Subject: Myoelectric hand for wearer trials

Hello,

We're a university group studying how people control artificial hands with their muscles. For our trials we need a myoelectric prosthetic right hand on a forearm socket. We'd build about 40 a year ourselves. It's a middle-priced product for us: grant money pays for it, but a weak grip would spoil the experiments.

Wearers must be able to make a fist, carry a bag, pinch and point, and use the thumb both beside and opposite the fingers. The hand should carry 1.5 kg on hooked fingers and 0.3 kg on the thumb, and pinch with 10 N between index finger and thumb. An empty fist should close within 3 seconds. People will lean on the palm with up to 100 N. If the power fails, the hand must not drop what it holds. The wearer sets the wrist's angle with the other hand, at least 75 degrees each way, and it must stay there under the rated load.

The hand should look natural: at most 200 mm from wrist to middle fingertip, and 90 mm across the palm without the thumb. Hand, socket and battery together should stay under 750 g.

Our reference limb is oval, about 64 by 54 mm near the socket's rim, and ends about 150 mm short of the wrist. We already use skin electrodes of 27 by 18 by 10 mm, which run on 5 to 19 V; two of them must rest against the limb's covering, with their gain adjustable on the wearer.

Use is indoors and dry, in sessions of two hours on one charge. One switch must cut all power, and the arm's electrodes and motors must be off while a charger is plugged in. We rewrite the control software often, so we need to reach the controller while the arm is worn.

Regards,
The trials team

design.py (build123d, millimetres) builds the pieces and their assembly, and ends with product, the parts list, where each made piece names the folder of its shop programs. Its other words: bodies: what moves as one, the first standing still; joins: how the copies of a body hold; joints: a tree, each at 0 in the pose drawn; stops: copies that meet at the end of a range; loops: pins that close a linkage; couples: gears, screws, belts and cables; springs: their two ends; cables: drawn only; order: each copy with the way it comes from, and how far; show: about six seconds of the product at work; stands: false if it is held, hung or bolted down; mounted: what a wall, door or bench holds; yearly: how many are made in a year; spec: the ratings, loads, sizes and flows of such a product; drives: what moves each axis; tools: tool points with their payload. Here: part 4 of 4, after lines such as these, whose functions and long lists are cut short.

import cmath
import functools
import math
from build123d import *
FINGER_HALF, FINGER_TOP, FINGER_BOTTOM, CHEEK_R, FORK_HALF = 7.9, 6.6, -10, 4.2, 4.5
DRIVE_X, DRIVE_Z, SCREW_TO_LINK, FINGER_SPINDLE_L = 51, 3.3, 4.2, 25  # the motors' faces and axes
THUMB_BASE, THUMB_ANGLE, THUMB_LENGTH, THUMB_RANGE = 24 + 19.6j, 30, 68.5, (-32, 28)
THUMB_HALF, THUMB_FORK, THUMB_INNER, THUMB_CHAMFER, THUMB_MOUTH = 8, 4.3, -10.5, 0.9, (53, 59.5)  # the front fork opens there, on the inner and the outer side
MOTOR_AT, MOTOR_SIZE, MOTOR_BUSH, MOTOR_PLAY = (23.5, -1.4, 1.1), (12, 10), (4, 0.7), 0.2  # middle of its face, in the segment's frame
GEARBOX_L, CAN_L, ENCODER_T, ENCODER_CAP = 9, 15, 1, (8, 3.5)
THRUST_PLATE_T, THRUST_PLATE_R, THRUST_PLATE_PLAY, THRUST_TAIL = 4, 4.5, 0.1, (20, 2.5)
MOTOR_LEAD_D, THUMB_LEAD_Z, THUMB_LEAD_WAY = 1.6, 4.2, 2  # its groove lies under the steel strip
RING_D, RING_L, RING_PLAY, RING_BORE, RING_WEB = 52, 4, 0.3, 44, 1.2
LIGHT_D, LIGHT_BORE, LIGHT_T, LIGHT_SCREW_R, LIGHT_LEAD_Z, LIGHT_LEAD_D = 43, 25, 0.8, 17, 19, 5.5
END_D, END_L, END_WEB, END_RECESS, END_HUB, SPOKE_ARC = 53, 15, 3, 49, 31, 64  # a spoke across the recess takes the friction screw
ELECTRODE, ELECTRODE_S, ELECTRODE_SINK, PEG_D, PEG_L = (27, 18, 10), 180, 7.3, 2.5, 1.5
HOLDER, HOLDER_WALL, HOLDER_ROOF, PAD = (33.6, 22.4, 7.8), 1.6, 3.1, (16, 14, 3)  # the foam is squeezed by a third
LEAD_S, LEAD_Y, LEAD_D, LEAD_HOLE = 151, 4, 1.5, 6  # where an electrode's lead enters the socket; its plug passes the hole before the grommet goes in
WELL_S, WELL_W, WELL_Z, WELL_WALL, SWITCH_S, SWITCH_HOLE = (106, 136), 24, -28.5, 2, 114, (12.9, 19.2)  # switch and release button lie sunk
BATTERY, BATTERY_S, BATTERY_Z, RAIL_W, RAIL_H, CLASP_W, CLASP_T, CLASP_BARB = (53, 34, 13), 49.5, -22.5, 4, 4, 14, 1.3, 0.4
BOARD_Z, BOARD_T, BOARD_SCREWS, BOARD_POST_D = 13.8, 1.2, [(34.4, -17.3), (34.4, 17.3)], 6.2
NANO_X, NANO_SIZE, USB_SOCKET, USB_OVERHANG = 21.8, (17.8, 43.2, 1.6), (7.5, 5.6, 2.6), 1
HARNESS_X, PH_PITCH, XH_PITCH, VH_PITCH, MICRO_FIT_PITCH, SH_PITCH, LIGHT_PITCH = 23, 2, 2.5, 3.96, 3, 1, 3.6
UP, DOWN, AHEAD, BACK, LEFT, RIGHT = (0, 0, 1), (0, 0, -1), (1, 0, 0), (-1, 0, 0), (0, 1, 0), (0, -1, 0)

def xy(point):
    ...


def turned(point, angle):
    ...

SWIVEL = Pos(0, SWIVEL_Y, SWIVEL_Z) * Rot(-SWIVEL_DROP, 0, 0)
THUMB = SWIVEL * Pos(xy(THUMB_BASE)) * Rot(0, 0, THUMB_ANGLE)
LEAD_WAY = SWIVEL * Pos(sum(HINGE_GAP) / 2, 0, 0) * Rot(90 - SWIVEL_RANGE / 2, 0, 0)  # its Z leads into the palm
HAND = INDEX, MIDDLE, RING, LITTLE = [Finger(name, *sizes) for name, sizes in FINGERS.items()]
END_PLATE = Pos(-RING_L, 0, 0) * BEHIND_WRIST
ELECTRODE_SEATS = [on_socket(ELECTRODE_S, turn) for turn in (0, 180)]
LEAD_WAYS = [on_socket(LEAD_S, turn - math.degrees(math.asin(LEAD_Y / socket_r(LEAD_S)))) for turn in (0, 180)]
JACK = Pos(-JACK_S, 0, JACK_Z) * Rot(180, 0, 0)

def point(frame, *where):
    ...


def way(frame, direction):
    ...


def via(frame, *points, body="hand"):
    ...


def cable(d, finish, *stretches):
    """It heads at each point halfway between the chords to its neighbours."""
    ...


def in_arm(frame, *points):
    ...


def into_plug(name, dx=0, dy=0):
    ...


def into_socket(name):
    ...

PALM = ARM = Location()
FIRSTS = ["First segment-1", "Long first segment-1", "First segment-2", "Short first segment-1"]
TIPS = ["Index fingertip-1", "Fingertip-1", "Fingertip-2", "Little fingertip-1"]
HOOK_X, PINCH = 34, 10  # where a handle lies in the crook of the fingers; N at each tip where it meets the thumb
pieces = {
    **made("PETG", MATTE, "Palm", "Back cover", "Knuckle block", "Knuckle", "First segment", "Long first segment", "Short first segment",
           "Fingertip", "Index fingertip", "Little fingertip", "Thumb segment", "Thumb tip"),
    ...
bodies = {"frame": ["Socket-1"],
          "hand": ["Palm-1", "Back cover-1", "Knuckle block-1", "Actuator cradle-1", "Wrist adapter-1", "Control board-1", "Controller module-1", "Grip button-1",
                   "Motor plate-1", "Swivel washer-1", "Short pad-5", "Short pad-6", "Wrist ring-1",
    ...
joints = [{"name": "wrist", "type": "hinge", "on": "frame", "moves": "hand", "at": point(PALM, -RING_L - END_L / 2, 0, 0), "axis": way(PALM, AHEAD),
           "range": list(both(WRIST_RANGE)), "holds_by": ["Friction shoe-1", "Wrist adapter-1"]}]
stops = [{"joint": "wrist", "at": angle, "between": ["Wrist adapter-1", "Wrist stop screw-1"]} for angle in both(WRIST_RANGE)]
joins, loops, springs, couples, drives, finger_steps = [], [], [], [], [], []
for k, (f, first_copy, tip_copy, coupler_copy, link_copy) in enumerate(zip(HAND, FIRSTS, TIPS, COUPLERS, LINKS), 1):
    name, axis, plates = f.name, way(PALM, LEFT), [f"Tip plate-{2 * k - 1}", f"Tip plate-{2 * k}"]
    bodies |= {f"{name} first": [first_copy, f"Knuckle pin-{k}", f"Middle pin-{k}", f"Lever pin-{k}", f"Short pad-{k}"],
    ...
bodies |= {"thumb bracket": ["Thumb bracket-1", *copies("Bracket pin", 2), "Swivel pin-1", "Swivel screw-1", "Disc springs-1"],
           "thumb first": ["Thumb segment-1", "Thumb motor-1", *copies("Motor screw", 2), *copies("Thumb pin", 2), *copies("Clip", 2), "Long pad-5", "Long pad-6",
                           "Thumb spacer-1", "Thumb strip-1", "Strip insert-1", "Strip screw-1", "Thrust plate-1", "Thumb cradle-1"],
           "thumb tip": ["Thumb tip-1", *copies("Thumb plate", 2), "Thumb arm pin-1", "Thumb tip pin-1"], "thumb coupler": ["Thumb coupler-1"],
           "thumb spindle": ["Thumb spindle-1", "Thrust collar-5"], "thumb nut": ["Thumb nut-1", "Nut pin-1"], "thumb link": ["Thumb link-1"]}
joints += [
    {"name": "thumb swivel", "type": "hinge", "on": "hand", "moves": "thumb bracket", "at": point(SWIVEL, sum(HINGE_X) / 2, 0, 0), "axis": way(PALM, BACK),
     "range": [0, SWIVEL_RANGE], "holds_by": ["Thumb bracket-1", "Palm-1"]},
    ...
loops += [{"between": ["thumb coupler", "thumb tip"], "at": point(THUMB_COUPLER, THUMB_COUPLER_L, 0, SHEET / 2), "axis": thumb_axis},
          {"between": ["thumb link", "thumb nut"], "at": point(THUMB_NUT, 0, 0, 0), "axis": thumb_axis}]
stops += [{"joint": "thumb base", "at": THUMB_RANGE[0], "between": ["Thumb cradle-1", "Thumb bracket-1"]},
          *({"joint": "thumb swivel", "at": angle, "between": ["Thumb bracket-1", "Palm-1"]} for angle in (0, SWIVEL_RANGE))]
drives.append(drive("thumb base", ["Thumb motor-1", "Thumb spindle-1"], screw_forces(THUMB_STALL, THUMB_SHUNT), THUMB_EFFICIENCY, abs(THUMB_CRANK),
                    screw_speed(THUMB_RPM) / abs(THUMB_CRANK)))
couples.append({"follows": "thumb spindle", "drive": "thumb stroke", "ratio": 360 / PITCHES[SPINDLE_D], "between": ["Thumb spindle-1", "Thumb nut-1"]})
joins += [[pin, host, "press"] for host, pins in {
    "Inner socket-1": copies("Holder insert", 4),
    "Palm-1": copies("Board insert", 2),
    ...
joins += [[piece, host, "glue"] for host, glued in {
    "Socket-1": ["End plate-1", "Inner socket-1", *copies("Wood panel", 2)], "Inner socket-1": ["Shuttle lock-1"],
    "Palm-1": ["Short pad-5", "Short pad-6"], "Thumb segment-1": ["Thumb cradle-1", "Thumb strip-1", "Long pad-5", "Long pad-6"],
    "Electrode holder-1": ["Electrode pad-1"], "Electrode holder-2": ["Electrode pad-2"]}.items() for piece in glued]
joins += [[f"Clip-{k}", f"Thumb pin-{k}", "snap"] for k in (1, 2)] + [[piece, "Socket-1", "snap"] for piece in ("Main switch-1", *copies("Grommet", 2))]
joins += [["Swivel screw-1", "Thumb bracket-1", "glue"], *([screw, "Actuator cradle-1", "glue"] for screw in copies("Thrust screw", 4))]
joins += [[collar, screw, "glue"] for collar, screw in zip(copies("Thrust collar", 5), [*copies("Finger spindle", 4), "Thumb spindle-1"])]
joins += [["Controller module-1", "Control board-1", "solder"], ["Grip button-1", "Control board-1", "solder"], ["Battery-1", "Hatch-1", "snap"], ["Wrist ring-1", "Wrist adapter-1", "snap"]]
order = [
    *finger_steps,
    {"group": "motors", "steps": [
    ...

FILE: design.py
# Battery rail: a 2S pack with its own protection, 7.4 V, 2.7 A with all motors stalled at their usual limits; fuse (3 A), main switch, then the converter, both electrodes (5 to 19 V) through 470 ohms each,
# and through the wrist harness (two wires out, two back) the control board with the motors' drivers.
# The main switch is the stop: it cuts every drive, and the actuators' screws keep the grip.
# A diode behind the fuse trips it if the pack is reversed.
# Charging: any isolated adapter of 10 to 20 V on the jack; fuse (1.1 A), clamp and reverse diode, then an LTC4002, which gives the pack 0.56 A up to 8.4 V
# while its thermistor reads 0 to 50 C. The adapter's plug opens the jack's contact in the return, so that arm and electrodes are dead meanwhile.
# 5 V rails: the TPS5430 on the power board feeds the light by its own leads; an LT1129 on the control board gives controller, encoders and LED 0.15 A.
# Finger motors by their leads on J2 to J5, the thumb's on J6. Each has one bridge of a DRV8833, good for 1.5 A and set by two of D2 to D11, which pulse it to a mean of 6 V at most.
# The bridges limit the index finger's motor to 1.25 A and the other four to 0.83. A motor whose sensor has stood still for 0.3 s is switched off, so that none is left stalled.
# A motor's lead has six cores, an electrode's three; each is drawn as one cable, and no plug is drawn on a lead
# Plugs and their ways: harness PH 7 (15.8 x 4.5) through the spigot's 17; electrodes SH 3 (5 x 2.8) through 6; light SH 2 (4 x 2.8) through 5.5; switch VH 2 (7.9 x 10.5) through its own hole.
# Each motor has an SH 6 (8 x 2.8); the thumb's passes the palm's slot. The battery's plug is an XH 3 and the jack's a Micro-Fit 3, so that no power plug fits another's header.
# Sensors: one channel of each finger's encoder to A0, A1, A6 and A7, counted the way the motor is driven; both of the thumb's to D0 and D1; all zeroed slowly on the open stops at switch-on;
# battery level, and both electrodes through the harness, to A3 to A5; grip button on D12, its LED on D13.
RED, BLACK, WHITE = "red plastic", "black plastic", "white plastic"
ENCODER_X = DRIVE_X - GEARBOX_L - CAN_L
OUTER_LEAD = [(ENCODER_X, 30, 8.7), (33, 30, 10.2), (45, 28, 13.5), (56, 25, 15.6), (60.6, 22, 15.9)]
INNER_LEAD = [(ENCODER_X, 13.8, 7), (33, 13, 9.8), (38, 13.8, 10.4), (40.2, 18.5, 10.6), (41.4, 23, 11.6), (44.6, 25, 13.6), (47.4, 22.4, 15.4)]
cables = [
    *(cable(MOTOR_LEAD_D, BLACK, via(PALM, *((x, f.out * y, z) for x, y, z in (INNER_LEAD if f.inner else OUTER_LEAD))), into_socket(f.name)) for f in HAND),
    # the thumb's lead runs under the strip, round the base pivot and across the swivel's axis; its slack lies in the heel
    cable(MOTOR_LEAD_D, BLACK, via(THUMB, (MOTOR_AT[0] + GEARBOX_L + CAN_L, 4.5, THUMB_LEAD_Z), (41, 5.6, THUMB_LEAD_Z), (31, 5.7, THUMB_LEAD_Z), (21, 5.7, THUMB_LEAD_Z),
                                   (10, 5.5, 2.4), body="thumb first"),
          via(THUMB, *((*xy(turned(THRUST_PLATE_R + 0.6 * MOTOR_LEAD_D, angle)), 2) for angle in (90, 125, 150)), body="thumb bracket"),
          via(SWIVEL, (18, 10, 1.4), (17.5, 5, 1), body="thumb bracket"), via(LEAD_WAY, (0, 0, 5), (0, 0, 10)),
          via(PALM, (16, 2, -8), (17, -8, -10), (19.5, -18, -5), (20.8, -22.8, 5), (NANO_X, -23, BOARD_Z - 1.5)), into_socket("thumb")),
    # the harness lies loose in the spigot, and twists with the wrist between there and its plug
    *(cable(0.9, colour, via(PALM, (HARNESS_X - 2, k * PH_PITCH, BOARD_Z + 4), (14, k * PH_PITCH, BOARD_Z + 4), (9.5, k * 1.6, BOARD_Z + 0.8), (7.6, k * 1.2, 7.5), (5.2, k, 2.6), (0, k, 0), (-4, k, 0)),
            in_arm(ARM, (-18, k * 1.4, -4.5), (-24, k * 1.8, -4), (-27.5, k * PH_PITCH, 1)), into_plug("hand", 0, -k * PH_PITCH))
      for k, colour in zip(range(3, -4, -1), (RED, RED, BLACK, BLACK, WHITE, WHITE, "yellow plastic"))),
    *(cable(0.8, colour, via(END_PLATE, (-LIGHT_LEAD_Z, k * LIGHT_PITCH, RING_WEB), (-LIGHT_LEAD_Z, k * 2, -END_WEB - 1), (-LIGHT_LEAD_Z, k * 2, -END_L), body="frame"),
            in_arm(ARM, (-17, 10 + k * 2, 13), (-25, 14 + k * 2, 3), (-32.5 + k, 14 + k, 1 - k)), into_plug("light", k * SH_PITCH))
      for k, colour in ((0.5, BLACK), (-0.5, RED))),
    # the leads of battery and jack are looped, so that the hatch can be laid beside the arm
    *(cable(1.2, colour, in_arm(ARM, (-BATTERY_S - BATTERY[0] / 2, 12 + k * XH_PITCH, -13), (-82, 12 + k * XH_PITCH, -13), (-98, 14 + k * XH_PITCH, -10), (-106, 14 + k * XH_PITCH, 2),
                               (-104, 7 + k * XH_PITCH, 12), (-99, -2 + k * XH_PITCH, 10), (-95.5, -4.8 + k * XH_PITCH, 2), (-90, -4.8 + k * XH_PITCH, 1.5)), into_plug("battery", 0, -k * XH_PITCH))
      for k, colour in ((1, RED), (0, WHITE), (-1, BLACK))),
    *(cable(1.2, colour, in_arm(JACK, (0, k * XH_PITCH, -14.5), (-1, k * XH_PITCH, -19)),
            in_arm(ARM, (-93, -4 - k * XH_PITCH, -8), (-103, -10 - k * XH_PITCH, -5), (-107, -15 - k * XH_PITCH, 4), (-99, -18 - k * XH_PITCH, 7), (-89, -18 - k * XH_PITCH, -4.5),
                   (-80 + k * MICRO_FIT_PITCH, -15 - k, -6.5 - 1.5 * k)), into_plug("charger", k * MICRO_FIT_PITCH)) for k, colour in ((1, RED), (0, BLACK), (-1, WHITE))),
    *(cable(1.2, RED, in_arm(ARM, (-SWITCH_S, k * 7, WELL_Z + 16.5), (-SWITCH_S + 2, k * 7, -7.5), (-104, 2 + k * 5, -5), (-95, 5.8 + k * VH_PITCH, -6), (-87.5, 5.8 + k * VH_PITCH, -4.8)),
            into_plug("switch", 0, -k * VH_PITCH)) for k in (0.5, -0.5)),
    *(cable(LEAD_D, WHITE, in_arm(seat, (ELECTRODE[0] / 2, LEAD_Y, 1.4), (HOLDER[0] / 2, LEAD_Y, 2.2), (23.5, LEAD_Y, 5.6), (27.6, LEAD_Y, 4.3)),
            in_arm(way_in, (0, 0, 0.8), (0, 0, -3), (1.4, 0, -6.2), (5, 0, -7.8)), in_arm(ARM, *inside), into_plug(name))
      for name, seat, way_in, inside in zip(("upper electrode", "lower electrode"), ELECTRODE_SEATS, LEAD_WAYS, (
          [(-130, 10, 24), (-105, 21, 14), (-83, 21, 3), (-67.5, 16, 1)], [(-139, -12, -22), (-125, -20, -14), (-100, -24, -6), (-73, -23, -3), (-55.5, -16.5, 0.5)])))]


def grip(index, middle, ring, little, thumb, seconds, **more):
    return {"move": {**{f"{f.name} knuckle": angle for f, angle in zip(HAND, (index, middle, ring, little))}, "thumb base": thumb, **more}, "seconds": seconds}


product = {
    "name": "Myoelectric bionic hand on a forearm socket",
    "yearly": 40,
    "pieces": pieces, "bodies": bodies, "joins": joins, "joints": joints, "loops": loops, "springs": springs, "drives": drives, "order": order, "cables": cables,
    "couples": couples, "stops": stops,
    # The rated 1.5 kg hangs in the crook of the four fingers; in a power grip the thumb takes 0.3 kg at the middle of its segment.
    "tools": [*({"on": first, "at": point(f.first, min(HOOK_X, f.length), 0, FINGER_BOTTOM), "payload_kg": 1.5 / 4} for f, first in zip(HAND, FIRSTS)),
              {"on": "Thumb segment-1", "at": point(THUMB, THUMB_LENGTH / 2, THUMB_INNER, 0), "payload_kg": 0.3}],
    "stands": False, "mounted": ["Inner socket-1"],  # the wearer's forearm holds it, not a wall or bench
    "show": [{"light": True, "seconds": 0.2}, grip(62, 62, 62, 62, 14, 2), grip(0, 62, 62, 62, -20, 2),
             grip(33, 18, 12, 6, 13, 1.9, **{"wrist": 75, "thumb swivel": 50}), grip(0, 0, 0, 0, 0, 1.1, **{"wrist": 0, "thumb swivel": 0})],
    "spec": {"grams": 570,
             "volts": 7.4, "watts": 20,
             "loads": [{"on": "Palm-1", "newtons": 100, "way": way(PALM, UP), "at": point(PALM, 60, 0, -13.5)},  # the wearer leans on it
                       *({"on": first, "newtons": 3, "way": way(PALM, UP)} for first in FIRSTS),
                       *({"on": tip_copy, "newtons": PINCH, "way": way(PALM, UP)} for tip_copy in TIPS),
                       {"on": "Thumb tip-1", "newtons": PINCH, "way": way(THUMB, LEFT)}]},
}
